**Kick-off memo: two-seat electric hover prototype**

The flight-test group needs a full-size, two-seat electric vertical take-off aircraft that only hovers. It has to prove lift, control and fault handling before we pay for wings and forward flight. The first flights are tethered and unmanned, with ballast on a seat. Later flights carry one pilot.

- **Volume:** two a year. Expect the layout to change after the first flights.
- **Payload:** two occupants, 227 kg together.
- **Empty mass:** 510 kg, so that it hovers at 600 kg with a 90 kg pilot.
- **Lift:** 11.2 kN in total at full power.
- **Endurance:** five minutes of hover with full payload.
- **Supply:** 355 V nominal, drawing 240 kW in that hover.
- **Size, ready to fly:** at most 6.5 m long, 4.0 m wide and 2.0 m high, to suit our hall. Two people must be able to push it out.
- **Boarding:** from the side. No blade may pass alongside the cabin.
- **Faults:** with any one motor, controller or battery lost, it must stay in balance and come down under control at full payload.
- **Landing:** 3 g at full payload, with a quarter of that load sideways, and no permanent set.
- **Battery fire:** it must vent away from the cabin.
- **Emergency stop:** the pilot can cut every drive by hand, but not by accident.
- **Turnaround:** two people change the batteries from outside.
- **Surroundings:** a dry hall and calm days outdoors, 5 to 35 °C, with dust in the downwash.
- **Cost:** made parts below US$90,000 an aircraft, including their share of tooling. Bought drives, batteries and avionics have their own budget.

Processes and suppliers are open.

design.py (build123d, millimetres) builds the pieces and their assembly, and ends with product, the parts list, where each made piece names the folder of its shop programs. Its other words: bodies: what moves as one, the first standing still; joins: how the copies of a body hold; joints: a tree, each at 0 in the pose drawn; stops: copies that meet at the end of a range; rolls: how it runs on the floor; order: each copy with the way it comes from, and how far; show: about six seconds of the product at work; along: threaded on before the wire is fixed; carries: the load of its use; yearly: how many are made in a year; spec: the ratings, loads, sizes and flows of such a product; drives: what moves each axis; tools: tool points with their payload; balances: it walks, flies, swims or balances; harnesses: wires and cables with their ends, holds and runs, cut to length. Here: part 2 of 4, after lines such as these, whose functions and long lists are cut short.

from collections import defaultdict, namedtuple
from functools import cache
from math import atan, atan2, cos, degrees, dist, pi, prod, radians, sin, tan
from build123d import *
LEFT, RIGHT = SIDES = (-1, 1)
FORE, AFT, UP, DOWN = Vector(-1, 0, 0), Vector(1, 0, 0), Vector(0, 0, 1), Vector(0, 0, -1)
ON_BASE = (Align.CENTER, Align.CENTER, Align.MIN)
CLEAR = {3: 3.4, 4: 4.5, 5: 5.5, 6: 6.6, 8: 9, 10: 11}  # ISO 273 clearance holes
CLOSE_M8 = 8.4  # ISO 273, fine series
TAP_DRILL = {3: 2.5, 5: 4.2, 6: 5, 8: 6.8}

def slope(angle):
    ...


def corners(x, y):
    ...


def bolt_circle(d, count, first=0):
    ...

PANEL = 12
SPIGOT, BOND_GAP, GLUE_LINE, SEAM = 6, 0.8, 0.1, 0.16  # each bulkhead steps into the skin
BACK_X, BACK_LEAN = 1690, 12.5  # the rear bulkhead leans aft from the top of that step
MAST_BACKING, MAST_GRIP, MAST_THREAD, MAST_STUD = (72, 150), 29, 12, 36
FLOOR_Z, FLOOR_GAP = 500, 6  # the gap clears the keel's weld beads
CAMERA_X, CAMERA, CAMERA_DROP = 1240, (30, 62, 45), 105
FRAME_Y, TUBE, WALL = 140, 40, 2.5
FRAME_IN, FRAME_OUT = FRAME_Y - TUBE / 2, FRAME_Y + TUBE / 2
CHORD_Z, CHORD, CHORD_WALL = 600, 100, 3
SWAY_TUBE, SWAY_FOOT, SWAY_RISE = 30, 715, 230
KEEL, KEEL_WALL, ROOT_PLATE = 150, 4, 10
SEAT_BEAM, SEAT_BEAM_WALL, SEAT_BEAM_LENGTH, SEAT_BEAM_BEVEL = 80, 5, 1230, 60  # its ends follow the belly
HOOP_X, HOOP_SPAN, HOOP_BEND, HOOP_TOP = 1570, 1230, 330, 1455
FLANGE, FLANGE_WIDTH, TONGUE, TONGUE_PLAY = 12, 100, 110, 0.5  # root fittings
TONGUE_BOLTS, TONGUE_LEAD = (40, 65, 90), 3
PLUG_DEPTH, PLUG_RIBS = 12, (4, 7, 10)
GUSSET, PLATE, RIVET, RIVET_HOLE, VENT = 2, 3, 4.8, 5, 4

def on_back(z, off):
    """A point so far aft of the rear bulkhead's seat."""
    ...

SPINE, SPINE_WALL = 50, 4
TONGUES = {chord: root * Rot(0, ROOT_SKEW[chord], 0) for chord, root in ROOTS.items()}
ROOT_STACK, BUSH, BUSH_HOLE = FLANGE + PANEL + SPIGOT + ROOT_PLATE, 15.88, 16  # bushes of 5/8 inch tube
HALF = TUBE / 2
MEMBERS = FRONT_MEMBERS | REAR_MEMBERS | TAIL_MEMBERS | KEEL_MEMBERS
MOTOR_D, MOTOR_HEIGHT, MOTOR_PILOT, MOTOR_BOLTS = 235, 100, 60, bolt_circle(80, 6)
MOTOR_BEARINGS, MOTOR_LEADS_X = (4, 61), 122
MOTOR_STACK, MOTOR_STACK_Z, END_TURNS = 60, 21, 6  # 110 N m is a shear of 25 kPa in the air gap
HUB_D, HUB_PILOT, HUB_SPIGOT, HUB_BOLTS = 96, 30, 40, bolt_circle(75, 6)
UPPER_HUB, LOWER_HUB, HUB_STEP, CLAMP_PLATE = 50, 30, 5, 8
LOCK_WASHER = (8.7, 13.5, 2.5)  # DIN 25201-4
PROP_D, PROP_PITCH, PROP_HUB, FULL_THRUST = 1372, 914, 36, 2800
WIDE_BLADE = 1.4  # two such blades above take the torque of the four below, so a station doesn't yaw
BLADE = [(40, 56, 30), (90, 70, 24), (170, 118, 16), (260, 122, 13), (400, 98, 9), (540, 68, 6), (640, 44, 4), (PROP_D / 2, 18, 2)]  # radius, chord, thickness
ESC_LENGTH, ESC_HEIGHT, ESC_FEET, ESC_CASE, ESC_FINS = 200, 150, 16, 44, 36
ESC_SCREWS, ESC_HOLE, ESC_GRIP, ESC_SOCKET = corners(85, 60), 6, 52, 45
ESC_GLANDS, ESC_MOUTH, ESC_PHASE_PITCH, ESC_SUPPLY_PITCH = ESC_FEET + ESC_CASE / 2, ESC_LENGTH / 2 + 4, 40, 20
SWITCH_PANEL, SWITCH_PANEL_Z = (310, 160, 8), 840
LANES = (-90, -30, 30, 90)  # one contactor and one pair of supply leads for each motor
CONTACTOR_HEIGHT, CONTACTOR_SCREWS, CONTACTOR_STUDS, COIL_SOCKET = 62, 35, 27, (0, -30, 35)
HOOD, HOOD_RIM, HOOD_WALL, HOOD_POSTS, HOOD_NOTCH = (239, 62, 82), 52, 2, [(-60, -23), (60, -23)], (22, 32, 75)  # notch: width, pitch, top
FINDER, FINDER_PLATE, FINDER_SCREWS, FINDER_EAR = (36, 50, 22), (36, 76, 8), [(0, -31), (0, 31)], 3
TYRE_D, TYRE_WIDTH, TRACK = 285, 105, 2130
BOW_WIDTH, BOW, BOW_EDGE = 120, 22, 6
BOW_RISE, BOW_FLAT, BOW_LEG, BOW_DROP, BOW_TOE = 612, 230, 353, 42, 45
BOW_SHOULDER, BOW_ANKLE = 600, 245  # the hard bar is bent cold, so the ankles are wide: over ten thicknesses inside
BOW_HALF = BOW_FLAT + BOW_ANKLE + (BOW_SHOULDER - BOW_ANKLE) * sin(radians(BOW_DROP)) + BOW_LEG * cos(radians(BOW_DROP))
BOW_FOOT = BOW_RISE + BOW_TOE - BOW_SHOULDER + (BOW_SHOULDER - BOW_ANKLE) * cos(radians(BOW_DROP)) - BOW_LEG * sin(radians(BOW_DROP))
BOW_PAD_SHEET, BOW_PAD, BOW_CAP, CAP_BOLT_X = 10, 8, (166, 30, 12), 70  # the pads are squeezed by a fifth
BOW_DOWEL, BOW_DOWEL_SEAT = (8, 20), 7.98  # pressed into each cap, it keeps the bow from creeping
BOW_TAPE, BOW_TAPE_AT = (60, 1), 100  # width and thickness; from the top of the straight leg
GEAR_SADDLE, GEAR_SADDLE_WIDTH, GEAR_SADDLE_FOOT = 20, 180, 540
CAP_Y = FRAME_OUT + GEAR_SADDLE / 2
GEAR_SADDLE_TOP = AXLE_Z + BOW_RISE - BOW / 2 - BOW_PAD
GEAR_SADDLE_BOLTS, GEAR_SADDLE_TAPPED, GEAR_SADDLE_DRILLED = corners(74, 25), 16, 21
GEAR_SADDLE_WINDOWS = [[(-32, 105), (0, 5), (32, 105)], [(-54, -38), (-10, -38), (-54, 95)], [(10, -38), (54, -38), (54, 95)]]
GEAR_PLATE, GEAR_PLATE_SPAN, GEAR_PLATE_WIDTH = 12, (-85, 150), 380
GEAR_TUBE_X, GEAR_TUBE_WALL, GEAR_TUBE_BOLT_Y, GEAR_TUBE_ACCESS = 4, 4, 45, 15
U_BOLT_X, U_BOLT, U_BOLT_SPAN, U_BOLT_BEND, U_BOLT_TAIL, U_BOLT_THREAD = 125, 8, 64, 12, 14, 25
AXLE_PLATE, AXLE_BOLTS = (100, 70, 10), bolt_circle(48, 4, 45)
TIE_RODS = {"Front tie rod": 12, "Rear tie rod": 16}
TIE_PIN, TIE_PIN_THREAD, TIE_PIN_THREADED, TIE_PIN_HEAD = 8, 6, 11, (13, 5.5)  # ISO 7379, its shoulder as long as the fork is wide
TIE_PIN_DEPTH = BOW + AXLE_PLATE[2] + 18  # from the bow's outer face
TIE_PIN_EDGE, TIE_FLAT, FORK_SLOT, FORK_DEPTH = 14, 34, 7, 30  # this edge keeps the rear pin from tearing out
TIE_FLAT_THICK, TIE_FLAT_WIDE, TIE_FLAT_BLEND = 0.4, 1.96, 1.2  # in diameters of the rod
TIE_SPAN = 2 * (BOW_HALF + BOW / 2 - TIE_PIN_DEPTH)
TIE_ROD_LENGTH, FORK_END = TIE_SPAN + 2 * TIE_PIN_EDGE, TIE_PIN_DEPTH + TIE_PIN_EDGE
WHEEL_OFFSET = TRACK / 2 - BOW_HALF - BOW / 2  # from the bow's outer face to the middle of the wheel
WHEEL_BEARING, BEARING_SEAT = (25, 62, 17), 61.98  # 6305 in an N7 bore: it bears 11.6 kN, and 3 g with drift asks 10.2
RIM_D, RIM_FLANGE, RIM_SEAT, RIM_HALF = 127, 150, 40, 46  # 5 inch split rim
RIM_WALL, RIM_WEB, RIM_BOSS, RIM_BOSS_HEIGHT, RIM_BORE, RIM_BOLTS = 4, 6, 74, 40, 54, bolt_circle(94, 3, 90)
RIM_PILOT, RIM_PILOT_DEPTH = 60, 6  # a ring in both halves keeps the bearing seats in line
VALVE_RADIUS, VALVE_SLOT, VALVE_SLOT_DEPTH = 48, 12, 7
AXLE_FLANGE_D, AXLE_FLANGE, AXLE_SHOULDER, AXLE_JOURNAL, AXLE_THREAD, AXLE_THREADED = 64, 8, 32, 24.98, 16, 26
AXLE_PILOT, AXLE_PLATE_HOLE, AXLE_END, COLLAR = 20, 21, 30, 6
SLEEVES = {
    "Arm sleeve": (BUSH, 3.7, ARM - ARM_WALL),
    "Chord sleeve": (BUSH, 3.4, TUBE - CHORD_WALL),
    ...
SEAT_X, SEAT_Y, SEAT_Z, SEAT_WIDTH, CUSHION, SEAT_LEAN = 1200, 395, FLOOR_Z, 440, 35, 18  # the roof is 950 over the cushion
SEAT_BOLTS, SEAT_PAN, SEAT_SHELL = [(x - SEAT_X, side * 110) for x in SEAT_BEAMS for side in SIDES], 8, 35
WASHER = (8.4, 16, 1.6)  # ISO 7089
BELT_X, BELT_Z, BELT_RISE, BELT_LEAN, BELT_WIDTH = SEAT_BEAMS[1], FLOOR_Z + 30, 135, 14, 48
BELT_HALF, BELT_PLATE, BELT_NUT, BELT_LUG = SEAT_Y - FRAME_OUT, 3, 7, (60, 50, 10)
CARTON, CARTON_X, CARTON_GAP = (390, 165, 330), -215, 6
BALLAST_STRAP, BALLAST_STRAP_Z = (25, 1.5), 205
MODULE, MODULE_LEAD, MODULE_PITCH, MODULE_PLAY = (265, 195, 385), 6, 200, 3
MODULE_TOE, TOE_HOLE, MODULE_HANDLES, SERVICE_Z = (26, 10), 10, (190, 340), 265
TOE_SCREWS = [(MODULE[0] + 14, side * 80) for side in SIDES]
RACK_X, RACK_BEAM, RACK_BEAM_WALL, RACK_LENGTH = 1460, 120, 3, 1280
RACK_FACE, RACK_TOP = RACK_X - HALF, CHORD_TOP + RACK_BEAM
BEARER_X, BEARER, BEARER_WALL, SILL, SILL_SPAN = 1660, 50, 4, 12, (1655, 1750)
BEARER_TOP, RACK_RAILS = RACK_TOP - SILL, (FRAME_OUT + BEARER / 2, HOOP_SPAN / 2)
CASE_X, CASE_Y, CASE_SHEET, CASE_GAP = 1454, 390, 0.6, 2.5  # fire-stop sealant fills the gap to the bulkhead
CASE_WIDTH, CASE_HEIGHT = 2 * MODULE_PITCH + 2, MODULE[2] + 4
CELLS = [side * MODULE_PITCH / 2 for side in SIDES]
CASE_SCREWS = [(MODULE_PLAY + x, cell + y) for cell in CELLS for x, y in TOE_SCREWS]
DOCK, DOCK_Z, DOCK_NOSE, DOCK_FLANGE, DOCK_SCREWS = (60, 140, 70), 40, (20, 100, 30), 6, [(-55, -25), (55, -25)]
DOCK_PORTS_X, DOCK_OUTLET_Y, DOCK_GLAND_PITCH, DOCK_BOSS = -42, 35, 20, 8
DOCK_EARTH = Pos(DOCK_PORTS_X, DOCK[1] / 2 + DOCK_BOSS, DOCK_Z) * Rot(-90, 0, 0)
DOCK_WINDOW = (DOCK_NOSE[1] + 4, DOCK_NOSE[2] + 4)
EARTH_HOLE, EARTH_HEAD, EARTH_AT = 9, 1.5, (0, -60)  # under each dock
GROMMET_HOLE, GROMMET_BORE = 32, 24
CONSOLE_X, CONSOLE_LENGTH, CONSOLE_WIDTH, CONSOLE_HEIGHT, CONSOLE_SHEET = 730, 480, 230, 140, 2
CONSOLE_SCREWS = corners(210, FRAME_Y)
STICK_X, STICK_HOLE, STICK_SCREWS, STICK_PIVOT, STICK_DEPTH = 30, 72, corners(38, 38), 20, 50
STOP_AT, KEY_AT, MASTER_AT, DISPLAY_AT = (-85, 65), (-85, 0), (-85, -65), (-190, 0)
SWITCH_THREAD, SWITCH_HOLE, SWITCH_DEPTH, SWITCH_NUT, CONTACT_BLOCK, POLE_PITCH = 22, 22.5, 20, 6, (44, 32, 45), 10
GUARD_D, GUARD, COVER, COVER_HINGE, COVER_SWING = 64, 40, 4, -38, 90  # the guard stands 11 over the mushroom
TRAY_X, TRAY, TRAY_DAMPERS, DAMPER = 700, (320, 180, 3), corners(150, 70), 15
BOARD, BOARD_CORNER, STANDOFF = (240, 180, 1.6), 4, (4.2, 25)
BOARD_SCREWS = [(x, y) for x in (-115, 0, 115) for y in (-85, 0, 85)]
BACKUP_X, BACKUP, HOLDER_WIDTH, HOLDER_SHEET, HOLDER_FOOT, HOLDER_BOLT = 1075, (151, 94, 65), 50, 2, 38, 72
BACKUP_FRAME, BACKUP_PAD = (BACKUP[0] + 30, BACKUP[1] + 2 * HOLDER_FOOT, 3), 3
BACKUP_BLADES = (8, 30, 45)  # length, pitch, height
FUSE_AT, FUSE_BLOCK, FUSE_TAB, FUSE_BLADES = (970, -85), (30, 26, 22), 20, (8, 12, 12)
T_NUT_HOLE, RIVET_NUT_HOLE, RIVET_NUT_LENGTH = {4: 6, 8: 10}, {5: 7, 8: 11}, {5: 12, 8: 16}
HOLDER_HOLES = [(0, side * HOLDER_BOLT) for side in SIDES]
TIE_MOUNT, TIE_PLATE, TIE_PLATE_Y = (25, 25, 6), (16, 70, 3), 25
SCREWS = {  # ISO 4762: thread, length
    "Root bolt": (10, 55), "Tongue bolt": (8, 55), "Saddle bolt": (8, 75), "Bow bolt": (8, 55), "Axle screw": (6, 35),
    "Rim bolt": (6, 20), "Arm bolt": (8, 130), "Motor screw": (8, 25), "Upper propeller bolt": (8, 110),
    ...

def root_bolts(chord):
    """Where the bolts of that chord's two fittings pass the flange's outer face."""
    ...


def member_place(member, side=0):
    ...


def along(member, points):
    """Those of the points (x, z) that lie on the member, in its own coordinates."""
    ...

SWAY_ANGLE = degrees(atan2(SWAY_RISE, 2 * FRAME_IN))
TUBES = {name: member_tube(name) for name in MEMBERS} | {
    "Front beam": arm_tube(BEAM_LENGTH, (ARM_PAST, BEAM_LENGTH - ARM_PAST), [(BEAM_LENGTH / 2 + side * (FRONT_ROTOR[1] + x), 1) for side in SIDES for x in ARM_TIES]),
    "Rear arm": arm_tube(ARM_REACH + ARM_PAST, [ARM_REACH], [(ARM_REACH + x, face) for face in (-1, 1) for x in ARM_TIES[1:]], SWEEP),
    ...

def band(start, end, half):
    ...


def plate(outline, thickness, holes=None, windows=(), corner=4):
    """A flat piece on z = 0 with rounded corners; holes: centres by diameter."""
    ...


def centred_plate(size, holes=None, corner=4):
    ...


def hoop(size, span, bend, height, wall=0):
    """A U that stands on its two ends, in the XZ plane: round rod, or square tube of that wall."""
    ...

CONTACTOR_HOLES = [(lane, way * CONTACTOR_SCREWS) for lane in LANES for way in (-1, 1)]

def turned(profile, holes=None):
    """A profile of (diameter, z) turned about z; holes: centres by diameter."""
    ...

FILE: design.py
def hub_profile(height):
    """Outside and bore of a hub, each from the spigot that centres the propeller down to the face on the motor."""
    spigot, top = HUB_SPIGOT - 0.05, height + HUB_STEP
    outside = [(spigot - 2, top), (spigot, top - 1), (spigot, height), (HUB_D - 2, height), (HUB_D, height - 1), (HUB_D, 1), (HUB_D - 2, 0)]
    return outside, [(HUB_PILOT + 1, top), (HUB_PILOT, top - 0.5), (HUB_PILOT, 0.5), (HUB_PILOT + 1, 0)]


def hub(height):
    outside, bore = hub_profile(height)
    return turned(outside + bore[::-1], {CLEAR[8]: HUB_BOLTS})


def make_upper_hub():
    return hub(UPPER_HUB)


def make_lower_hub():
    return hub(LOWER_HUB)


def make_clamp_plate():
    return hub(CLAMP_PLATE)


# ======== Landing gear


def make_bow():
    """Its origin is the middle of the crown."""
    with BuildPart() as bow:
        with BuildLine(Plane.YZ):
            crown = Line((0, 0), (BOW_FLAT, 0))
            shoulder = JernArc(crown @ 1, crown % 1, BOW_SHOULDER, -BOW_DROP)
            leg = PolarLine(shoulder @ 1, BOW_LEG, -BOW_DROP)
            ankle = JernArc(leg @ 1, leg % 1, BOW_ANKLE, BOW_DROP - 90)
            PolarLine(ankle @ 1, BOW_FOOT, -90)
            mirror(about=Plane.XZ)
        with BuildSketch(Plane((0, -BOW_HALF, -BOW_RISE - BOW_TOE))):
            RectangleRounded(BOW_WIDTH, BOW, BOW_EDGE)
        sweep()
        with Locations([(0, side * CAP_Y) for side in SIDES]):
            Hole(CLOSE_M8 / 2)
        with BuildSketch(Plane.XZ.shift_origin((0, 0, -BOW_RISE))):
            Circle(AXLE_PILOT / 2)
            with Locations(AXLE_BOLTS):
                Circle(CLEAR[6] / 2)
        extrude(amount=TRACK / 2, both=True, mode=Mode.SUBTRACT)
    return bow.part


def make_bow_cap():
    return centred_plate(BOW_CAP, {CLEAR[8]: [(-CAP_BOLT_X, 0), (CAP_BOLT_X, 0)], BOW_DOWEL_SEAT: [(0, 0)]})


def make_bow_pad():
    return centred_plate((BOW_WIDTH - 2 * BOW_EDGE, GEAR_SADDLE, BOW_PAD_SHEET))


def make_gear_saddle():
    """Carries the rear bow over a lower chord; its origin is on the chord's centre line."""
    top = GEAR_SADDLE_TOP - CHORD_Z
    outline = [(x, z) for z, x in band(GEAR_SADDLE_FOOT - CHORD_Z, top, GEAR_SADDLE_WIDTH / 2)][::-1]
    blank = plate(outline, GEAR_SADDLE, {CLEAR[8]: GEAR_SADDLE_BOLTS}, GEAR_SADDLE_WINDOWS, corner=6)
    with BuildPart() as saddle:
        add(blank)
        with Locations([Pos(way * CAP_BOLT_X, top, GEAR_SADDLE / 2) * Rot(-90, 0, 0) for way in (-1, 1)]):
            Hole(8 / 2, GEAR_SADDLE_TAPPED)
            Hole(TAP_DRILL[8] / 2, GEAR_SADDLE_DRILLED)
    return saddle.part


GEAR_PLATE_TAPS = corners(CAP_BOLT_X, CAP_Y) + [(GEAR_TUBE_X, side * GEAR_TUBE_BOLT_Y) for side in SIDES]
U_BOLT_LEGS = [(U_BOLT_X, side * FRAME_Y + way * U_BOLT_SPAN / 2) for side in SIDES for way in (-1, 1)]
U_BOLT_HEIGHT = U_BOLT_TAIL + GEAR_PLATE + CHORD + U_BOLT / 2


def make_gear_plate():
    return plate(band(*GEAR_PLATE_SPAN, GEAR_PLATE_WIDTH / 2), GEAR_PLATE, {8: GEAR_PLATE_TAPS, CLEAR[8]: U_BOLT_LEGS}, corner=8)


def make_u_bolt():
    return hoop(U_BOLT, U_BOLT_SPAN, U_BOLT_BEND, U_BOLT_HEIGHT)


def make_axle_plate():
    return centred_plate(AXLE_PLATE, {6: AXLE_BOLTS, AXLE_PLATE_HOLE: [(0, 0)]}, corner=10)


def make_tie_rod(name):
    """It lies along z, and its pins along x."""
    d, heel = TIE_RODS[name], TIE_ROD_LENGTH / 2 - TIE_FLAT
    with BuildPart() as rod:
        with BuildSketch(Plane.XY.offset(heel - TIE_FLAT_BLEND * d)) as shank:
            Circle(d / 2)
        with BuildSketch(Plane.XY.offset(heel)) as flat:
            Rectangle(TIE_FLAT_THICK * d, TIE_FLAT_WIDE * d)
        loft()
        extrude(shank.sketch, amount=TIE_FLAT_BLEND * d - heel)
        extrude(flat.sketch, amount=TIE_FLAT)
        with Locations(Plane.YZ * Pos(0, TIE_SPAN / 2)):
            Hole(TIE_PIN / 2)
        mirror(about=Plane.XY)
    return rod.part


def axle_profile():
    """The wheel's side and the tie rod's side, each from its tip to the flange; z = 0 bears on the bow."""
    seat, pilot = WHEEL_OFFSET - RIM_BOSS_HEIGHT, AXLE_PILOT - 0.1
    step = WHEEL_OFFSET + RIM_BOSS_HEIGHT - 1
    tip = step + AXLE_END
    outer = [(AXLE_THREAD - 3, tip), (AXLE_THREAD, tip - 1.5), (AXLE_THREAD, step), (AXLE_JOURNAL - 2, step), (AXLE_JOURNAL, step - 1),
             (AXLE_JOURNAL, seat), (AXLE_SHOULDER, seat), (AXLE_SHOULDER, AXLE_FLANGE + 20), (AXLE_SHOULDER + 4, AXLE_FLANGE),
             (AXLE_FLANGE_D - 1, AXLE_FLANGE), (AXLE_FLANGE_D, AXLE_FLANGE - 0.5), (AXLE_FLANGE_D, 0)]
    inner = [(pilot - 2, -FORK_END), (pilot, 1 - FORK_END), (pilot, 0)]
    return outer, inner


def make_stub_axle():
    """Its pilot runs through bow and axle plate, and ends in the tie rod's fork."""
    outer, inner = axle_profile()
    blank = turned([(0, outer[0][1]), *outer, *inner[::-1], (0, inner[0][1])], {CLEAR[6]: AXLE_BOLTS})
    with BuildPart() as axle:
        add(blank)
        with Locations((0, 0, -FORK_END)):
            Box(FORK_SLOT, AXLE_PILOT, FORK_DEPTH, align=ON_BASE, mode=Mode.SUBTRACT)
        with Locations(Plane.YZ * Pos(0, -TIE_PIN_DEPTH)):
            Hole(TIE_PIN / 2)
    return axle.part


def ring(bore, outside, length):
    with BuildPart() as body:
        Cylinder(outside / 2, length, align=ON_BASE)
        Hole(bore / 2)
    return body.part


SPACER_LENGTH = 2 * (RIM_BOSS_HEIGHT - WHEEL_BEARING[2])
RINGS = {  # bore, outside, length
    "Bearing spacer": (WHEEL_BEARING[0] + 0.2, AXLE_SHOULDER, SPACER_LENGTH),
    "Axle collar": (AXLE_THREAD + 0.2, AXLE_SHOULDER, COLLAR),
    "Rim pilot": (RIM_BORE, RIM_PILOT - 0.04, 2 * RIM_PILOT_DEPTH - 0.5),
}


def make_ring(name):
    return ring(*RINGS[name])


def make_sleeve(name):
    d, wall, length = SLEEVES[name]
    return ring(d - 2 * wall, d, length)


def make_rim_half():
    """z = 0 is the face on the other half, which is notched for the valve."""
    seat, width = BEARING_SEAT, WHEEL_BEARING[2]
    dish, floor = RIM_D - 2 * RIM_WALL, RIM_BOSS_HEIGHT - width
    blank = turned(
        [(RIM_BORE, RIM_PILOT_DEPTH), (RIM_PILOT, RIM_PILOT_DEPTH), (RIM_PILOT, 0.5), (RIM_PILOT + 1, 0),
         (RIM_D - 2, 0), (RIM_D, 1), (RIM_D, RIM_SEAT), (RIM_FLANGE - 2, RIM_SEAT), (RIM_FLANGE, RIM_SEAT + 1),
         (RIM_FLANGE, RIM_HALF - 1), (RIM_FLANGE - 2, RIM_HALF), (dish, RIM_HALF), (dish, RIM_WEB), (RIM_BOSS, RIM_WEB), (RIM_BOSS, RIM_BOSS_HEIGHT),
         (seat + 1, RIM_BOSS_HEIGHT), (seat, RIM_BOSS_HEIGHT - 0.5), (seat, floor), (RIM_BORE, floor)],
        {CLEAR[6]: RIM_BOLTS},
    )
    with BuildPart() as rim:
        add(blank)
        with BuildSketch():
            SlotCenterPoint((0, -RIM_D / 2), (0, -VALVE_RADIUS), VALVE_SLOT)
        extrude(amount=VALVE_SLOT_DEPTH, mode=Mode.SUBTRACT)
    return rim.part


# ======== Cabin


def folded(line, sheet, plane, length):
    """A strip bent along a centre line, with an inside radius of one thickness, and half its length to each side of the plane."""
    with BuildPart() as strip:
        with BuildSketch(plane):
            with BuildLine():
                FilletPolyline(line, radius=1.5 * sheet)
            trace(line_width=sheet)
        extrude(amount=length / 2, both=True)
    return strip.part


def hat(width, height, brim, sheet):
    """The centre line of a hat section, from its outside sizes."""
    half = [(brim, sheet / 2), (width / 2 - sheet / 2, sheet / 2), (width / 2 - sheet / 2, height - sheet / 2)]
    return [(-y, z) for y, z in half] + half[::-1]


CONSOLE_LINE = hat(CONSOLE_WIDTH, CONSOLE_HEIGHT, FRAME_OUT - 4, CONSOLE_SHEET)
CONSOLE_HOLES = {STICK_HOLE: [(STICK_X, 0)], SWITCH_HOLE: [STOP_AT, KEY_AT, MASTER_AT, DISPLAY_AT],
                 CLEAR[5]: [(STICK_X + x, y) for x, y in STICK_SCREWS] + CONSOLE_SCREWS}
HOLDER_HEIGHT = BACKUP[2] - BACKUP_FRAME[2] + BACKUP_PAD + HOLDER_SHEET - 0.5  # it squeezes its pad by 0.5
HOLDER_LINE = hat(BACKUP[1] + 2 * HOLDER_SHEET + 1, HOLDER_HEIGHT, BACKUP[1] / 2 + HOLDER_FOOT, HOLDER_SHEET)
CASE_ROOF = on_back(RACK_TOP + CASE_HEIGHT, PANEL)[0] - CASE_X
CASE_LINE = [(SILL_SPAN[1] - CASE_X, CASE_SHEET / 2), (CASE_SHEET / 2, CASE_SHEET / 2),
             (CASE_SHEET / 2, CASE_HEIGHT - CASE_SHEET / 2), (CASE_ROOF, CASE_HEIGHT - CASE_SHEET / 2)]


def make_belt_lug():
    """Its origin is the middle of the edge on the seat beam."""
    outline = [(x, z) for z, x in band(0, BELT_LUG[1], BELT_LUG[0] / 2)][::-1]
    return plate(outline, BELT_LUG[2], {CLEAR[10]: [(0, BELT_Z - FLOOR_Z)]})


def make_rack_sill():
    """The modules slide in over it, and their toes are screwed to it."""
    return plate(band(SILL_SPAN[0] - CASE_X, SILL_SPAN[1] - CASE_X, CASE_WIDTH / 2), SILL, {8: CASE_SCREWS})


def make_console():
    blank = folded(CONSOLE_LINE, CONSOLE_SHEET, Plane.YZ, CONSOLE_LENGTH)
    with BuildPart() as console:
        add(blank)
        for d, centres in CONSOLE_HOLES.items():
            with Locations(centres):
                Hole(d / 2)
    return console.part


def make_backup_holder():
    blank = folded(HOLDER_LINE, HOLDER_SHEET, Plane.YZ, HOLDER_WIDTH)
    with BuildPart() as holder:
        add(blank)
        with Locations(HOLDER_HOLES):
            Hole(CLEAR[8] / 2)
    return holder.part


def make_backup_frame():
    """The battery stands in its window."""
    outline, window = (band(-x / 2, x / 2, y / 2) for x, y in (BACKUP_FRAME[:2], (BACKUP[0] + 0.6, BACKUP[1] + 0.6)))
    return plate(outline, BACKUP_FRAME[2], {CLEAR[8]: HOLDER_HOLES}, [window])


def make_pack_case():
    """Floor, front and roof of the firewall round two modules; the docks shut its windows."""
    blank = folded(CASE_LINE, CASE_SHEET, Plane.XZ, CASE_WIDTH)
    with BuildPart() as case:
        add(blank)
        with BuildSketch(Plane.YZ):
            with Locations([(cell, DOCK_Z) for cell in CELLS]):
                RectangleRounded(*DOCK_WINDOW, 4)
        extrude(amount=CASE_SHEET, mode=Mode.SUBTRACT)
        with Locations([(x, y, CASE_SHEET) for x, y in CASE_SCREWS]):
            Hole(TOE_HOLE / 2, CASE_SHEET)
    return case.part


def make_case_wall():
    """Its rear edge leans with the bulkhead."""
    low, high = CASE_SHEET, CASE_HEIGHT - CASE_SHEET
    return plate([(low, low), (CASE_ROOF - CASE_HEIGHT * slope(BACK_LEAN), low), (CASE_ROOF, high), (low, high)], CASE_SHEET, corner=CASE_SHEET)


def make_battery_pad():
    return centred_plate((80, 40, BACKUP_PAD))


def make_avionics_tray():
    return centred_plate(TRAY, {CLEAR[4]: TRAY_DAMPERS, STANDOFF[0]: BOARD_SCREWS}, corner=8)


def make_flight_board():
    return centred_plate(BOARD, {3.2: BOARD_SCREWS}, BOARD_CORNER)


# ======== Bought units


def make_motor_stator():
    """Outer-rotor motor, 36 slots: base with its lead-out, bearing tower, spokes and teeth."""
    with BuildPart() as stator:
        Cylinder(75, 14, align=ON_BASE)
        with Locations((0, 0, -4)):
            Cylinder(MOTOR_PILOT / 2 - 0.02, 4, align=ON_BASE)
        chamfer(stator.edges().sort_by(Axis.Z)[0], 0.5)
        with Locations((MOTOR_LEADS_X - 28, 0, 1)):
            Box(56, 36, 13, align=ON_BASE)
        Cylinder(35, 76, align=ON_BASE)
        with BuildSketch(Plane.XY.offset(MOTOR_STACK_Z)):
            with PolarLocations(52, 6, 30):
                Rectangle(40, 8)
        extrude(amount=MOTOR_STACK - END_TURNS)
        with BuildSketch(Plane.XY.offset(MOTOR_STACK_Z)):
            Circle(80)
            Circle(68, mode=Mode.SUBTRACT)
            with PolarLocations(93, 36):
                Rectangle(28, 7)
        extrude(amount=MOTOR_STACK)
        Hole(22)
        with Locations((0, 0, MOTOR_BEARINGS[0] - 10), (0, 0, MOTOR_BEARINGS[1])):
            Cylinder(26, 25, align=ON_BASE, mode=Mode.SUBTRACT)
        with Locations(MOTOR_BOLTS):
            Cylinder(4, 14, align=ON_BASE, mode=Mode.SUBTRACT)
    return stator.part


def make_motor_winding():
    with BuildPart() as winding:
        with BuildSketch(Plane.XY.offset(MOTOR_STACK_Z - END_TURNS)):
            Circle(104)
            Circle(82, mode=Mode.SUBTRACT)
        extrude(amount=MOTOR_STACK + 2 * END_TURNS)
        with BuildSketch(Plane.XY.offset(MOTOR_STACK_Z)):
            with PolarLocations(93, 36):
                Rectangle(28, 7)
        extrude(amount=MOTOR_STACK, mode=Mode.SUBTRACT)
    return winding.part


def make_motor_bearing():
    return ring(25, 52, 15)  # 6205


def make_motor_bell():
    """The vented bell with 42 magnets, its shaft, and the propeller flange."""
    r = MOTOR_D / 2
    with BuildPart() as bell:
        with BuildSketch(Plane.XZ):
            Polygon((0, 0), (16, 0), (16, 3.95), (12.48, 3.95), (12.48, 76.05), (16, 76.05), (16, 78), (HUB_D / 2, 78), (HUB_D / 2, 88), (r - 6, 88),
                    (r - 6, 16), (r - 2, 16), (r, 18), (r, 88), (r - 6, 94), (HUB_D / 2, 97), (HUB_D / 2, MOTOR_HEIGHT),
                    (HUB_PILOT / 2 - 0.02, MOTOR_HEIGHT), (HUB_PILOT / 2 - 0.02, MOTOR_HEIGHT + 5), (0, MOTOR_HEIGHT + 5), align=None)
        revolve()
        with BuildSketch(Plane.XY.offset(MOTOR_STACK_Z)):
            with PolarLocations(r - 7, 42):
                Rectangle(5, 13)
        extrude(amount=MOTOR_STACK)
        with BuildSketch(Plane.XY.offset(77)):
            with PolarLocations(80, 8):
                Circle(19)
            with Locations(HUB_BOLTS):
                Circle(4)
        extrude(amount=30, mode=Mode.SUBTRACT)
    return bell.part


def propeller(hand, width=1):
    """Two carbon blades along x that lift when they turn about z by that hand; the hub is centred on the origin."""
    with BuildPart() as blade:
        for k, (radius, chord, thick) in enumerate(BLADE):
            chord *= width if k > 1 else 1
            twist = min(degrees(atan(PROP_PITCH / (2 * pi * radius))), (radius - BLADE[0][0]) / 5)
            foil = [(-0.6, 0.04), (-0.25, 0.42), (0.1, 0.58), (0.33, 0.35), (0.4, 0), (0.33, -0.28), (0.1, -0.42), (-0.25, -0.26), (-0.6, -0.04)]
            with BuildSketch(Plane.YZ.offset(radius)):
                with BuildLine():
                    back = Spline([Vector(hand * u * chord, v * thick).rotate(Axis.Z, hand * twist) for u, v in foil])
                    Line(back @ 1, back @ 0)
                make_face()
        loft()
    with BuildPart() as prop:
        with BuildSketch():
            Ellipse(68, 54)
        extrude(amount=PROP_HUB / 2, both=True)
        with PolarLocations(0, 2):
            add(blade.part)
        Hole(HUB_SPIGOT / 2)
        with Locations(bolt_circle(75, 12)):  # twelve holes let two propellers be stacked crosswise
            Hole(CLOSE_M8 / 2)
    return prop.part


def make_ccw_propeller():
    return propeller(1)


def make_cw_propeller():
    return propeller(-1)


def make_wide_ccw_propeller():
    return propeller(1, WIDE_BLADE)


def make_wide_cw_propeller():
    return propeller(-1, WIDE_BLADE)


def make_controller():
    """Air-cooled motor controller on four feet: phase glands at +x, supply glands and two M12 bus sockets at -x."""
    top = ESC_FEET + ESC_CASE + ESC_FINS
    with BuildPart() as case:
        with Locations((0, 0, ESC_FEET)):
            Box(ESC_LENGTH, ESC_HEIGHT, ESC_CASE + ESC_FINS, align=ON_BASE)
        chamfer(case.edges(), 2)
        with Locations((0, 0, top)):
            with GridLocations(0, 21, 1, 6):
                Box(ESC_LENGTH, 5, 2 * ESC_FINS, mode=Mode.SUBTRACT)
            with GridLocations(ESC_LENGTH - 56, 0, 2, 1):
                Box(2, ESC_HEIGHT, 6, mode=Mode.SUBTRACT)
        with Locations(ESC_SCREWS):
            Cylinder(8, ESC_FEET, align=ON_BASE)
        with Locations([(x, y, top) for x, y in ESC_SCREWS]):
            CounterBoreHole(ESC_HOLE / 2, 6, top - ESC_GRIP)
        phases = [(ESC_LENGTH / 2, k * ESC_PHASE_PITCH, ESC_GLANDS) for k in (-1, 0, 1)]
        with Locations(phases + [(-ESC_LENGTH / 2, side * y, ESC_GLANDS) for side in SIDES for y in (ESC_SUPPLY_PITCH / 2, ESC_SOCKET)]):
            Cylinder(8, 2 * ESC_MOUTH - ESC_LENGTH, rotation=(0, 90, 0))
    return case.part

def make_contactor():
    with BuildPart() as contactor:
        with BuildSketch():
            SlotOverall(2 * CONTACTOR_SCREWS + 16, 24, rotation=90)
            with GridLocations(0, 2 * CONTACTOR_SCREWS, 1, 2):
                Circle(CLEAR[5] / 2, mode=Mode.SUBTRACT)
        extrude(amount=4)
        Cylinder(27, CONTACTOR_HEIGHT - 4, align=ON_BASE)
        fillet(contactor.edges().sort_by(Axis.Z)[-1], 3)
        with GridLocations(CONTACTOR_STUDS, 0, 2, 1):
            Cylinder(8, CONTACTOR_HEIGHT, align=ON_BASE)
            Cylinder(4, CONTACTOR_HEIGHT + 14, align=ON_BASE)
        with BuildSketch(Plane.XY.offset(CONTACTOR_HEIGHT + 2)):  # the nuts, with room for a lug under each
            with GridLocations(CONTACTOR_STUDS, 0, 2, 1):
                RegularPolygon(6.5, 6, major_radius=False)
        extrude(amount=6.5)
        with Locations(COIL_SOCKET):
            Box(10, 8, 12, align=(Align.CENTER, Align.MIN, Align.CENTER))
    return contactor.part


def make_tyre():
    """Ribbed 11 x 4.00-5, its beads stretched over the seats and against the rim's flanges, with its tube's bent valve."""
    r, bead, half = TYRE_D / 2, RIM_D / 2 - 1.5, TYRE_WIDTH / 2
    with BuildPart() as tyre:
        with BuildSketch(Plane.XZ):
            for wall, mode in ((0, Mode.ADD), (7, Mode.SUBTRACT)):
                with BuildLine():
                    side = [(bead + wall, RIM_SEAT - wall), (RIM_FLANGE / 2 + 2, RIM_SEAT - wall)]
                    crown = [side[1], (104, half - wall), (130 - wall / 2, 41 - wall), (r - 2.5 - wall, 20)]
                    Spline(crown + [(r - wall, 0)] + [(x, -z) for x, z in crown[::-1]])
                    Polyline(side[::-1] + [(x, -z) for x, z in side])
                make_face(mode=mode)
            with Locations((r, -7), (r, 7), (r - 2.5, -21), (r - 2.5, 21)):
                Rectangle(7, 3, mode=Mode.SUBTRACT)
        revolve()
        with BuildSketch(Plane.XZ.offset(VALVE_RADIUS - 4)):
            Circle(4)
        extrude(amount=bead + 8 - VALVE_RADIUS)
        with Locations((0, -VALVE_RADIUS, 0)):
            Cylinder(3.5, 32, align=ON_BASE)
    return tyre.part


def make_bearing_inner():
    return ring(WHEEL_BEARING[0], 37, WHEEL_BEARING[2])


def make_bearing_outer():
    return ring(37.6, *WHEEL_BEARING[1:])


def make_seat():
    """A padded bucket, cut low at the hips for the belt; its origin lies under the hip, on the seat beams."""
    back = slope(SEAT_LEAN)
    with BuildPart() as seat:
        with BuildSketch(Plane.XZ) as side:
            Polygon((-450, 0), (SEAT_SHELL, 0), (SEAT_SHELL + 660 * back, 660), (175, 680), (50, 380), (55, 215), (21, 110), (-450, 95), align=None)
            fillet(side.vertices(), 30)
        extrude(amount=SEAT_WIDTH / 2, both=True)
        with BuildSketch(Plane.YZ) as front:
            Polygon((-230, -100), (230, -100), (230, 480), (130, 670), (-130, 670), (-230, 480), align=None)
            fillet(front.vertices(), 70)
        extrude(amount=500, both=True, mode=Mode.INTERSECT)
        with BuildPart(mode=Mode.SUBTRACT) as hollow:
            with BuildSketch(Plane.XZ):
                Polygon((-520, CUSHION), (0, CUSHION), (720 * back, CUSHION + 720), (-520, CUSHION + 720), align=None)
            extrude(amount=SEAT_WIDTH / 2 - 28, both=True)
            fillet(hollow.edges(), 22)
        with Locations([(x, y, CUSHION) for x, y in SEAT_BOLTS]):
            CounterBoreHole(CLEAR[8] / 2, 8.5, CUSHION - SEAT_PAN)
    return seat.part


def make_lap_belt():
    """Shortened and buckled across the seat; its origin lies between its two end plates, each with a captive nut."""
    y = BELT_HALF - 1
    web = folded([(-y, 0), (-y, BELT_RISE), (y, BELT_RISE), (y, 0)], 2, Plane.YZ, BELT_WIDTH)
    with BuildPart() as belt:
        with BuildSketch(Plane.XZ.offset(BELT_HALF)):
            with Locations((0, 12)):
                RectangleRounded(BELT_WIDTH + 4, 60, 16)
        extrude(amount=-BELT_PLATE)
        with BuildSketch(Plane.XZ.offset(BELT_HALF - BELT_PLATE)):
            RegularPolygon(8, 6, major_radius=False)
        extrude(amount=-BELT_NUT)
        mirror(about=Plane.XZ)
        add(web)
        with Locations((0, 0, BELT_RISE)):
            Box(BELT_WIDTH, 70, 14)
        with Locations(Rot(90, 0, 0)):
            Hole(10 / 2)
    return belt.part


def make_ballast_strap():
    """Drawn tight round both cartons and the seat's back; its origin is the seat's."""
    nose, cartons = CARTON_X - CARTON[0] / 2, CARTON[1] + CARTON_GAP / 2
    with BuildPart() as strap:
        for off, mode in ((BALLAST_STRAP[1], Mode.ADD), (0, Mode.SUBTRACT)):
            for z in (BALLAST_STRAP_Z, BALLAST_STRAP_Z + BALLAST_STRAP[0]):
                half = [(nose - off, cartons + off), (SEAT_SHELL, SEAT_WIDTH / 2 + off), (SEAT_SHELL + z * slope(SEAT_LEAN) + off, SEAT_WIDTH / 2 + off)]
                with BuildSketch(Plane.XY.offset(z)):
                    Polygon(*[(x, -y) for x, y in half], *half[::-1], align=None)
            loft(ruled=True, mode=mode)
        with Locations((nose - 7, 0, BALLAST_STRAP_Z + BALLAST_STRAP[0] / 2)):
            Box(12, 50, BALLAST_STRAP[0] + 8)
    return strap.part


def make_ballast_carton():
    with BuildPart() as carton:
        Box(*CARTON, align=ON_BASE)
        fillet(carton.edges(), 4)
        with Locations((0, 0, CARTON[2])):
            Box(CARTON[0], 2, 6, mode=Mode.SUBTRACT)
    return carton.part


PLUG_LATCH, PLUG_SEAT = (84, 16, 4), Pos(MODULE[0] + 4, 0, SERVICE_Z) * Location(Plane.YZ)


def make_battery_module():
    """It runs on two skids, and its chamfered nose has the dock's socket. Aft are two handles, the service plug's socket,
    the capped charging socket, the burst disc and the toe."""
    length, width, height = MODULE
    handle = hoop(18, 120, 20, 50)
    with BuildPart() as module:
        with BuildSketch(Plane.YZ):
            RectangleRounded(width, height, 8, align=(Align.CENTER, Align.MIN))
        extrude(amount=length)
        chamfer(module.faces().sort_by(Axis.X)[0].edges(), MODULE_LEAD)
        with Locations((length + MODULE_TOE[0] / 2, 0)):
            Box(MODULE_TOE[0], width - 10, MODULE_TOE[1], align=ON_BASE)
        Box(3 * length, width - 70, 4, mode=Mode.SUBTRACT)
        with Locations(TOE_SCREWS):
            Hole(TOE_HOLE / 2)
        with BuildSketch(Plane.YZ.shift_origin((0, 0, DOCK_Z - CASE_SHEET))):
            RectangleRounded(DOCK_NOSE[1] + 1, DOCK_NOSE[2] + 1, 6)
        extrude(amount=DOCK_NOSE[0] - MODULE_PLAY, mode=Mode.SUBTRACT)
        with Locations(Plane.YZ.offset(length)):
            with Locations([(0, z) for z in MODULE_HANDLES]):
                add(handle)
            with Locations((0, SERVICE_Z)):
                Box(90, 50, 24, align=ON_BASE)
            with Locations((0, 120)):
                Box(62, 33, 24, align=ON_BASE)
            with Locations((0, 55)):
                Cylinder(30, 6, align=ON_BASE)
        with Locations(PLUG_SEAT):
            Box(80, 40, 20, align=ON_BASE, mode=Mode.SUBTRACT)
            Box(*PLUG_LATCH, align=ON_BASE, mode=Mode.SUBTRACT)
    return module.part


def make_module_dock():
    """Its nose floats 2 each way and mates as the module slides home: earth first, the enable line last. Two pairs of glands
    point down, the data socket up, and the earth post to the right."""
    post = earth_post()
    with BuildPart() as dock:
        with Locations((-DOCK[0] / 2, 0, DOCK_Z)):
            Box(*DOCK)
        fillet(dock.edges().filter_by(Axis.X), 6)
        with BuildSketch(Plane.YZ.shift_origin((0, 0, DOCK_Z))):
            RectangleRounded(*DOCK_NOSE[1:], 6)
        extrude(amount=DOCK_NOSE[0])
        chamfer(dock.faces().sort_by(Axis.X)[-1].edges(), 4)
        with BuildSketch(Plane.YZ.offset(RACK_FACE - CASE_X)):
            RectangleRounded(DOCK[1], 2 * DOCK_Z, 6)
            with Locations(DOCK_SCREWS):
                Circle(CLEAR[8] / 2, mode=Mode.SUBTRACT)
        extrude(amount=-DOCK_FLANGE)
        with BuildSketch(Plane((DOCK_PORTS_X, 0, DOCK_Z))):
            with GridLocations(0, 2 * DOCK_OUTLET_Y, 1, 2), GridLocations(0, DOCK_GLAND_PITCH, 1, 2):
                Circle(8)
        extrude(amount=-DOCK[2] / 2 - DOCK_BOSS)
        with Locations((DOCK_PORTS_X, 0, DOCK_Z)):
            Box(20, 24, DOCK[2] / 2 + DOCK_BOSS, align=ON_BASE)
        with Locations(DOCK_EARTH):
            Cylinder(8, DOCK_BOSS, align=(Align.CENTER, Align.CENTER, Align.MAX))
            add(post)
    return dock.part


def earth_post():
    """M6, with room for a lug under its nut."""
    with BuildPart() as post:
        Cylinder(3, 10, align=ON_BASE)
        with BuildSketch(Plane.XY.offset(2)):
            RegularPolygon(5, 6, major_radius=False)
        extrude(amount=6)
    return post.part


def make_earth_stud():
    """z = 0 lies on the tube, which is bare there."""
    post = earth_post()
    with BuildPart() as stud:
        with Locations((0, 0, -10)):
            Cylinder(EARTH_HOLE / 2, 10, align=ON_BASE)
        Cylinder(8, EARTH_HEAD, align=ON_BASE)
        with Locations((0, 0, EARTH_HEAD)):
            add(post)
    return stud.part


def make_service_plug():
    with BuildPart() as plug:
        Box(80, 40, 60, align=ON_BASE)
        fillet(plug.edges().group_by(Axis.Z)[-1], 6)
        Box(*PLUG_LATCH, align=ON_BASE)
        with Locations((0, 0, 42)):
            Box(60, 40, 18, mode=Mode.SUBTRACT)
    return plug.part


def make_backup_battery():
    """It lies on its side, with two 4.8 blades toward the nose."""
    with BuildPart() as battery:
        Box(*BACKUP, align=ON_BASE)
        fillet(battery.edges().filter_by(Axis.Z), 4)
        with Locations([(-BACKUP[0] / 2, side * BACKUP_BLADES[1] / 2, BACKUP_BLADES[2]) for side in SIDES]):
            Box(2 * BACKUP_BLADES[0], 4.8, 0.8)
    return battery.part


def make_fuse_holder():
    """Its origin is the screw hole in its tab; the fuse stands on top, and two 4.8 blades point toward the nose."""
    with BuildPart() as holder:
        Box(14, 14, 2, align=ON_BASE)
        Hole(CLEAR[4] / 2)
        with Locations((-FUSE_TAB, 0, 0)):
            Box(*FUSE_BLOCK, align=ON_BASE)
            Box(5, 19, FUSE_BLOCK[2] + 8, align=ON_BASE)
        with Locations([(-FUSE_TAB - FUSE_BLOCK[0] / 2, side * FUSE_BLADES[1] / 2, FUSE_BLADES[2]) for side in SIDES]):
            Box(2 * FUSE_BLADES[0], 4.8, 0.8)
    return holder.part


def make_stick_base():
    """z = 0 lies on the console."""
    with BuildPart() as base:
        with BuildSketch():
            RectangleRounded(94, 94, 9)
            with Locations(STICK_SCREWS):
                Circle(CLEAR[5] / 2, mode=Mode.SUBTRACT)
        extrude(amount=5)
        with Locations((0, 0, -STICK_DEPTH)):
            Cylinder(35, STICK_DEPTH, align=ON_BASE)
        with Locations((0, 0, 5)):
            Cone(40, 26, 24, align=ON_BASE)
        with Locations((0, 0, STICK_PIVOT)):
            Sphere(22.05, mode=Mode.SUBTRACT)
    return base.part


def make_stick_grip():
    """Its origin is the centre of its ball."""
    with BuildPart() as grip:
        for z, x, long, wide in ((45, 2, 28, 24), (60, 2, 19, 16), (100, 0, 22, 18), (135, -6, 20, 17), (160, -14, 36, 28), (185, -14, 28, 24), (195, -10, 14, 12)):
            with BuildSketch(Plane((x, 0, z))):
                Ellipse(long, wide)
        loft()
        Cylinder(8, 50, align=ON_BASE)
        Sphere(22, rotation=(90, 0, 0))
    return grip.part


SWITCH_BODY = [(0, -SWITCH_DEPTH), (SWITCH_THREAD, -SWITCH_DEPTH), (SWITCH_THREAD, 0)]


def make_switch_nut():
    return ring(SWITCH_THREAD, 30, SWITCH_NUT)


def make_contact_block():
    """Four poles along x, on a collar that screws onto a switch's barrel."""
    with BuildPart() as block:
        Box(*CONTACT_BLOCK, align=ON_BASE)
        with Locations((0, 0, CONTACT_BLOCK[2])):
            with GridLocations(POLE_PITCH, 0, 3, 1):
                Box(0.6, CONTACT_BLOCK[1], CONTACT_BLOCK[2], mode=Mode.SUBTRACT)
        Cylinder(SWITCH_THREAD / 2, SWITCH_DEPTH, align=ON_BASE, mode=Mode.SUBTRACT)
    return block.part


def make_stop_button():
    """A latching mushroom deep in a guard collar, which carries the cover's hinge."""
    body = turned([*SWITCH_BODY, (GUARD_D, 0), (GUARD_D, GUARD), (56, GUARD), (52, 5), (24, 5), (24, 16), (40, 16), (40, 23), (26, 28), (0, 29)])
    with BuildPart() as button:
        with Locations((COVER_HINGE + 1, 0, GUARD - 5)):
            Box(10, 24, 22)
        with Locations((COVER_HINGE + 5.5, 0, GUARD - 8)):
            Box(7, 24, 16)
        with Locations((COVER_HINGE + COVER / 2 - 20, 0, GUARD), (COVER_HINGE, 0, GUARD + 20)):
            Box(40, 16.4, 40, mode=Mode.SUBTRACT)
        with Locations((COVER_HINGE, 0, GUARD + COVER / 2)):
            Cylinder(1, 24, rotation=(90, 0, 0))
        add(body)
    return button.part


def make_stop_cover():
    """Its origin is on the hinge; its tail stops it upright."""
    with BuildPart() as cover:
        Box(20, 16, COVER)
        with Locations((-COVER_HINGE, 0)):
            Cylinder(GUARD_D / 2, COVER)
        with Locations(Rot(90, 0, 0)):
            Hole(1.1)
    return cover.part


def make_display():
    """A desk housing on one 22 mm barrel."""
    barrel = turned([*SWITCH_BODY, (0, 0)])
    with BuildPart() as display:
        with BuildSketch(Plane.XZ) as side:
            Polygon((-35, 0), (35, 0), (-15, 90), (-35, 90), align=None)
            fillet(side.vertices(), 4)
        extrude(amount=60, both=True)
        with BuildSketch(Plane((10, 0, 45), x_dir=(0, 1, 0), z_dir=(90, 0, 50))):
            with Locations((0, 10)):
                RectangleRounded(98, 58, 2)
            with Locations((0, -32)), GridLocations(6, 0, 5, 1):
                SlotOverall(10, 2, rotation=90)
        extrude(amount=-1.5, mode=Mode.SUBTRACT)
        add(barrel)
    return display.part


def make_cabin_camera():
    """It hangs by a stalk from a pad on z = 0, and looks toward the pilot."""
    with BuildPart() as camera:
        with Locations((0, 0, CAMERA_DROP)):
            Box(*CAMERA)
        fillet(camera.edges(), 5)
        with Locations((CAMERA[0] / 2, 14, CAMERA_DROP - 6)):
            Cylinder(11, 12, rotation=(0, 90, 0))
        Box(10, 15, CAMERA_DROP, align=ON_BASE)
        with Locations((0, 0, CAMERA_DROP - 35)):
            Cylinder(7.5, 34, rotation=(90, 0, 0))
        Cylinder(16, 4, align=ON_BASE)
    return camera.part


def make_key_switch():
    body = turned([*SWITCH_BODY, (30, 0), (28, 10), (0, 10)])
    with BuildPart() as switch:
        add(body)
        with BuildSketch(Plane.XZ):
            with Locations((0, 22)):
                RectangleRounded(22, 28, 7)
        extrude(amount=1.5, both=True)
    return switch.part


def make_aerial():
    return turned([(0, -MAST_STUD), (MAST_THREAD, -MAST_STUD), (MAST_THREAD, 0), (26, 0), (22, 12), (12, 16), (10, 60), (8, 198), (0, 200)])


def make_satellite_receiver():
    return turned([(0, -MAST_STUD), (MAST_THREAD, -MAST_STUD), (MAST_THREAD, 0), (76, 0), (76, 14), (66, 24), (40, 32), (0, 34)])


def make_range_finder():
    with BuildPart() as sensor:
        Box(12, FINDER_PLATE[1], FINDER_EAR, align=ON_BASE)
        with Locations(FINDER_SCREWS):
            Hole(CLEAR[3] / 2)
        Box(*FINDER, align=ON_BASE)
        with GridLocations(0, 22, 1, 2):
            Cylinder(9, 30, align=ON_BASE)
    return sensor.part


def make_tether_strap(depth=TUBE):
    """Webbing knotted round a top chord of that depth, whose centre line is the origin."""
    with BuildPart() as strap:
        with BuildSketch(Plane.YZ):
            RectangleRounded(TUBE + 12, depth + 12, 6)
        extrude(amount=35, both=True)
        with Locations((10, -38, 5)):
            Sphere(24)
        with BuildSketch(Plane.XZ.offset(36)) as tails:
            Polygon((0, 10), (-75, -62), (-52, -80), (8, -22), (42, -92), (78, -70), (22, 12), align=None)
            fillet(tails.vertices(), 6)
        extrude(amount=6)
        Box(200, TUBE, depth, mode=Mode.SUBTRACT)
    return strap.part


def make_bow_tape():
    with BuildPart() as tape:
        with BuildSketch():
            RectangleRounded(BOW_WIDTH + 2 * BOW_TAPE[1], BOW + 2 * BOW_TAPE[1], BOW_EDGE + BOW_TAPE[1])
            RectangleRounded(BOW_WIDTH, BOW, BOW_EDGE, mode=Mode.SUBTRACT)
        extrude(amount=BOW_TAPE[0] / 2, both=True)
    return tape.part


def make_grommet():
    wall, lip = PANEL + SPIGOT, GROMMET_HOLE + 6
    return turned([(GROMMET_BORE, -2), (lip, -2), (lip, 0), (GROMMET_HOLE, 0), (GROMMET_HOLE, wall), (lip, wall), (lip, wall + 2), (GROMMET_BORE, wall + 2)])


def make_end_plug(width, depth, wall):
    """z = 0 lies on the tube's end. The ribs are 1 larger than the bore when free, and are drawn as fitted"""
    bore = width - 2 * wall, depth - 2 * wall
    with BuildPart() as plug:
        Box(width, depth, 3, align=ON_BASE)
        chamfer(plug.edges().group_by(Axis.Z)[-1], 1.5)
        with BuildSketch():
            RectangleRounded(bore[0] - 3, bore[1] - 3, 2)
        extrude(amount=-PLUG_DEPTH)
        with BuildSketch([Plane.XY.offset(-z) for z in PLUG_RIBS]):
            RectangleRounded(*bore, 2)
        extrude(amount=-0.8)
        Box(bore[0] - 6, bore[1] - 6, PLUG_DEPTH, align=(Align.CENTER, Align.CENTER, Align.MAX), mode=Mode.SUBTRACT)
    return plug.part


def make_tie_mount():
    """The cable lies along x, and the tie passes under the saddle."""
    with BuildPart() as saddle:
        Box(*TIE_MOUNT[:2], 2, align=ON_BASE)
        Box(12, 8, TIE_MOUNT[2], align=ON_BASE)
        with Locations((0, 0, 3)):
            Box(6, 8, 2, mode=Mode.SUBTRACT)
    return saddle.part


def make_tie_plate():
    """Two such saddles, with a screw between them."""
    with BuildPart() as strip:
        Box(*TIE_PLATE, align=ON_BASE)
        Hole(CLEAR[5] / 2)
        with GridLocations(0, 2 * TIE_PLATE_Y, 1, 2):
            Box(12, 8, TIE_MOUNT[2], align=ON_BASE)
            with Locations((0, 0, TIE_PLATE[2])):
                Box(6, 8, 1.5, align=ON_BASE, mode=Mode.SUBTRACT)
    return strip.part


def make_damper():
    return turned([(0, -10), (4, -10), (4, 0), (15, 0), (15, DAMPER), (4, DAMPER), (4, DAMPER - 6), (0, DAMPER - 6)])


# ======== Fasteners


@cache
def make_screw(d, length):
    head, key = {3: (5.5, 2.5), 4: (7, 3), 5: (8.5, 4), 6: (10, 5), 8: (13, 6), 10: (16, 8)}[d]
    with BuildPart() as screw:
        Cylinder(head / 2, d, align=ON_BASE)
        chamfer(screw.edges().sort_by(Axis.Z)[-1], d / 10)
        with Locations((0, 0, -length)):
            Cylinder(d / 2, length, align=ON_BASE)
        with BuildSketch(Plane.XY.offset(d)):
            RegularPolygon(key / 2, 6, major_radius=False)
        extrude(amount=-0.55 * d, mode=Mode.SUBTRACT)
    return screw.part


def make_lock_nut(d):
    flats, height, collar = {5: (8, 4.7, 6.2), 6: (10, 5.2, 7), 8: (13, 6.8, 9.2), 10: (16, 8.4, 11.4), 16: (24, 14.8, 19.6)}[d]  # ISO 7040
    with BuildPart() as nut:
        with BuildSketch():
            RegularPolygon(flats / 2, 6, major_radius=False)
        extrude(amount=height)
        Cylinder(0.44 * flats, collar, align=ON_BASE)
        Hole(d / 2)
    return nut.part


def make_mast_nut():
    with BuildPart() as nut:
        with BuildSketch():
            RegularPolygon(9, 6, major_radius=False)
            Circle(MAST_THREAD / 2, mode=Mode.SUBTRACT)
        extrude(amount=6)
    return nut.part


def make_lock_washer():
    return ring(*LOCK_WASHER)


def make_washer():
    return ring(*WASHER)


def make_bow_dowel():
    with BuildPart() as pin:
        Cylinder(BOW_DOWEL[0] / 2, BOW_DOWEL[1], align=ON_BASE)
        chamfer(pin.edges().filter_by(GeomType.CIRCLE), 0.8)
    return pin.part


def make_tie_pin():
    """A shoulder screw; z = 0 is the face under its head."""
    (head, height), shoulder = TIE_PIN_HEAD, TIE_PIN - 0.03
    with BuildPart() as pin:
        Cylinder(head / 2, height, align=ON_BASE)
        chamfer(pin.edges().sort_by(Axis.Z)[-1], 0.6)
        with Locations(FLIP):
            Cylinder(shoulder / 2, AXLE_PILOT, align=ON_BASE)
            Cylinder(TIE_PIN_THREAD / 2, AXLE_PILOT + TIE_PIN_THREADED, align=ON_BASE)
        with BuildSketch(Plane.XY.offset(height)):
            RegularPolygon(2, 6, major_radius=False)
        extrude(amount=-3.3, mode=Mode.SUBTRACT)
    return pin.part


def make_rivet():
    """Drawn as set in the thickest wall that takes it"""
    grip = GUSSET + SPINE_WALL
    return turned([(0, -grip - 3), (RIVET, -grip - 3), (7, -grip), (RIVET, -grip), (RIVET, 0), (9.5, 0), (6, 1.5), (0, 1.5)])


def make_t_nut(d):
    """Its flange lies under z = 0."""
    barrel = T_NUT_HOLE[d]
    return turned([(d, -1.5), (barrel + 12, -1.5), (barrel + 12, 0), (barrel, 0), (barrel, PANEL - 1), (d, PANEL - 1)])


def make_rivet_nut(d):
    """Flush with z = 0, and drawn as set in the thickest wall that takes it"""
    body, grip, length = RIVET_NUT_HOLE[d], {5: KEEL_WALL, 8: SEAT_BEAM_WALL}[d], RIVET_NUT_LENGTH[d]
    return turned([(d, 0), (body, 0), (body, -grip), (body + 3, -grip), (body + 3, -grip - 1.5), (body, -grip - 2), (body, -length), (d, -length)])


def make_standoff():
    return ring(3, *STANDOFF)


# ======== Order of assembly

PLACES, BODIES, JOINS, JOINTS, DRIVES = defaultdict(list), {"airframe": []}, [], [], []
ORDER = []
BENCH = [ORDER]  # the steps of the groups that are being built aside
FLIP = Rot(180, 0, 0)


def axis(place):
    return Plane(place).z_dir


def outward(side):
    return Vector(0, side, 0)


def facing(origin, z, x=None):
    return Location(Plane(origin, x_dir=x, z_dir=z))


def copy(piece, place, body=None):
    PLACES[piece].append(place)
    name = f"{piece}-{len(PLACES[piece])}"
    if body:
        BODIES.setdefault(body, []).append(name)
    return name


def step(names, way=UP, travel=60, **words):
    if not BENCH[-1]:
        BENCH[-1].append({"put": names})
    else:
        BENCH[-1].append({"put": names, **(words or {"from": way, "travel": travel})})
    return names


def fit(piece, places, way=None, travel=60, body=None, **words):
    """Puts copies of a piece in one step; they come along their own z unless another way is given."""
    return step([copy(piece, place, body) for place in places], way or axis(places[0]), travel, **words)


def come_by(*moves):
    """Carries the last step's way on, out of a closed corner."""
    last = BENCH[-1][-1]
    last["path"] = [last.pop("from") * last.pop("travel"), *moves]


def screw_in(piece, places, body=None):
    """A screw without a lock nut or lock washer gets thread-locking compound, which is not listed as a join"""
    return fit(piece, places, travel=SCREWS[piece][1] + 5, body=body)


def nut_on(piece, places, grip, body=None):
    d, length = SCREWS[piece]
    fit(f"Nut M{d}", [place * Pos(0, 0, -grip) * FLIP for place in places], travel=length - grip + 2, body=body)


def bolt_up(piece, places, grip, body=None):
    screw_in(piece, places, body)
    nut_on(piece, places, grip, body)


def join(how, names, others):
    JOINS.extend([name, other, how] for name in names for other in others)


def begin(group):
    BENCH[-1].append({"group": group, "steps": []})
    BENCH.append(BENCH[-1][-1]["steps"])


def mount(way=UP, travel=60, **words):
    BENCH.pop()
    step(["@" + BENCH[-1][-1]["group"]], way, travel, **words)


def spread(place, points, z=0):
    return [place * Pos(x, y, z) for x, y in points]


def crosswise(x, z, length):
    """A tube across the aircraft, its vent downward."""
    return facing((x, -length / 2, z), DOWN, outward(RIGHT))


def on_side(point, y):
    """A plate's outline of (x, z) laid at y, its thickness toward the left."""
    return facing((point[0], y, point[1]), outward(LEFT), AFT)


def both(piece):
    return [f"{piece}-1", f"{piece}-2"]


def weld_frames(members):
    for name, member in members.items():
        for number, side in enumerate(SIDES if member.y else SIDES[:1], 1):
            tube = fit(name, [member_place(member, side)], outward(side))
            join("weld", tube, [other if "-" in other else f"{other}-{number}" for other in member.to])  # TIG fillets


def weld_cross_tubes(points, members, sway_x):
    tubes = {}
    for point in points:
        tubes[point] = fit("Cross tube", [crosswise(*point, 2 * FRAME_IN)], UP)[0]
        join("weld", [tubes[point]], both(next(name for name, member in members.items() if along(member, [point]))))
    brace = fit("Sway brace", [Pos(sway_x, FRAME_IN, SWAY_FOOT) * Rot(0, 0, -90) * Rot(0, -SWAY_ANGLE, 0)], AFT)
    join("weld", brace, both(next(name for name, member in members.items() if along(member, [(sway_x, SWAY_FOOT)]))))
    return tubes


def rivet_gussets(gussets, members, y):
    """Each is the template for its holes, and is bonded and then riveted; "stake" stands for the pulled blind rivet"""
    for side in SIDES:
        for name, gusset in gussets.items():
            tubes = [next(both(tube)[side * member.y > 0] for tube, member in members.items() if along(member, [at])) for at in gusset.rivets]
            join("glue", fit(name, [on_side(gusset.outline[0], side * y + (side > 0) * GUSSET)], outward(side)), sorted(set(tubes)))
            rivets = fit("Rivet", [facing((x, side * (y + GUSSET), z), outward(side)) for x, z in gusset.rivets], travel=15)
            for rivet, tube in zip(rivets, tubes):
                join("stake", [rivet], [tube])


def bolt_fittings(chords):
    for chord in chords:
        piece = {CHORD: "Lower", TUBE: "Upper", SPINE: "Spine"}[MEMBERS[chord].depth] + " root fitting"
        for side in SIDES:
            root = Pos(0, side * FRAME_Y, 0) * TONGUES[chord]
            fit(piece, [root], -Plane(root).x_dir, TONGUE + 10)
            bolt_up("Tongue bolt", [facing((root * Pos(x, 0, 0)).position + outward(side) * HALF, outward(side)) for x in TONGUE_BOLTS], TUBE)


def sleeve_tubes(name, piece):
    """Each sleeve is pushed in from outside through one wall, which locates it, until it stops on the other."""
    tube = TUBES[name]
    for number, place in enumerate(PLACES[name], 1):
        seats = [place * facing((x, tube.wall - tube.width / 2, z), outward(RIGHT)) for x, z, _ in tube.near]
        join("glue", fit(piece, seats, travel=tube.width), [f"{name}-{number}"])


def bolt_roots(chords):
    for chord in chords:
        heads = [bolt * Pos(0, 0, -ROOT_STACK) * FLIP for bolt in root_bolts(chord)]
        screw_in("Root bolt", heads)
        if chord == "Rear lower chord":
            come_by(FORE * 150, UP * 600)
        nut_on("Root bolt", heads, ROOT_STACK)


def fit_switch_panel(end, post_x, posts):
    """Gives the contactor of each lane, and its seat."""
    panel = facing((post_x - HALF, 0, SWITCH_PANEL_Z), FORE, outward(RIGHT))
    begin(f"{end} switch panel")
    join("glue", fit("Switch panel", [panel]), both(posts))
    seats = [panel * Pos(lane, 0, SWITCH_PANEL[2]) * Rot(0, 0, 0 if end == "front" else 180) for lane in LANES]
    contactors = fit("Contactor", seats, travel=30)
    screw_in("Contactor screw", spread(panel, CONTACTOR_HOLES, SWITCH_PANEL[2] + 4))
    mount(outward(LEFT), 340)
    return dict(zip(LANES, zip(contactors, seats)))


def fit_hoods():
    for panel in PLACES["Switch panel"]:
        face = panel * Pos(0, 0, SWITCH_PANEL[2])
        fit("Terminal hood", [face], travel=40)
        come_by(UP * 400)
        screw_in("Hood screw", spread(face, HOOD_POSTS, HOOD_RIM))
        come_by(FORE * 30, UP * 400)


def fit_t_nuts(d, points, z, panel):
    join("glue", fit(f"T nut M{d}", spread(Pos(0, 0, z), points), DOWN, 15), panel)


def weld_rack():
    beam = fit("Rack beam", [crosswise(RACK_X, RACK_TOP - RACK_BEAM / 2, RACK_LENGTH) * FLIP], outward(LEFT), RACK_LENGTH)
    join("weld", beam, both("Keel"))
    level = BEARER_TOP - BEARER / 2
    inner, outer = (fit("Rack rail", [Pos(RACK_X + HALF, side * y, level) * FLIP for side in SIDES], AFT, 200) for y in RACK_RAILS)
    bearer = fit("Rack bearer", [crosswise(BEARER_X, level, RACK_LENGTH)], AFT)
    join("weld", inner + outer, beam + bearer)
    for rail, strut in zip(inner, both("Rear strut")):
        join("weld", [rail], [strut])
    join("weld", fit("Rack sill", [Pos(CASE_X, side * CASE_Y, BEARER_TOP) for side in SIDES]), bearer)
    join("weld", fit("Roll hoop", [Pos(HOOP_X, 0, BEARER_TOP) * Rot(0, 0, 90)]), outer + both("Hoop stay"))
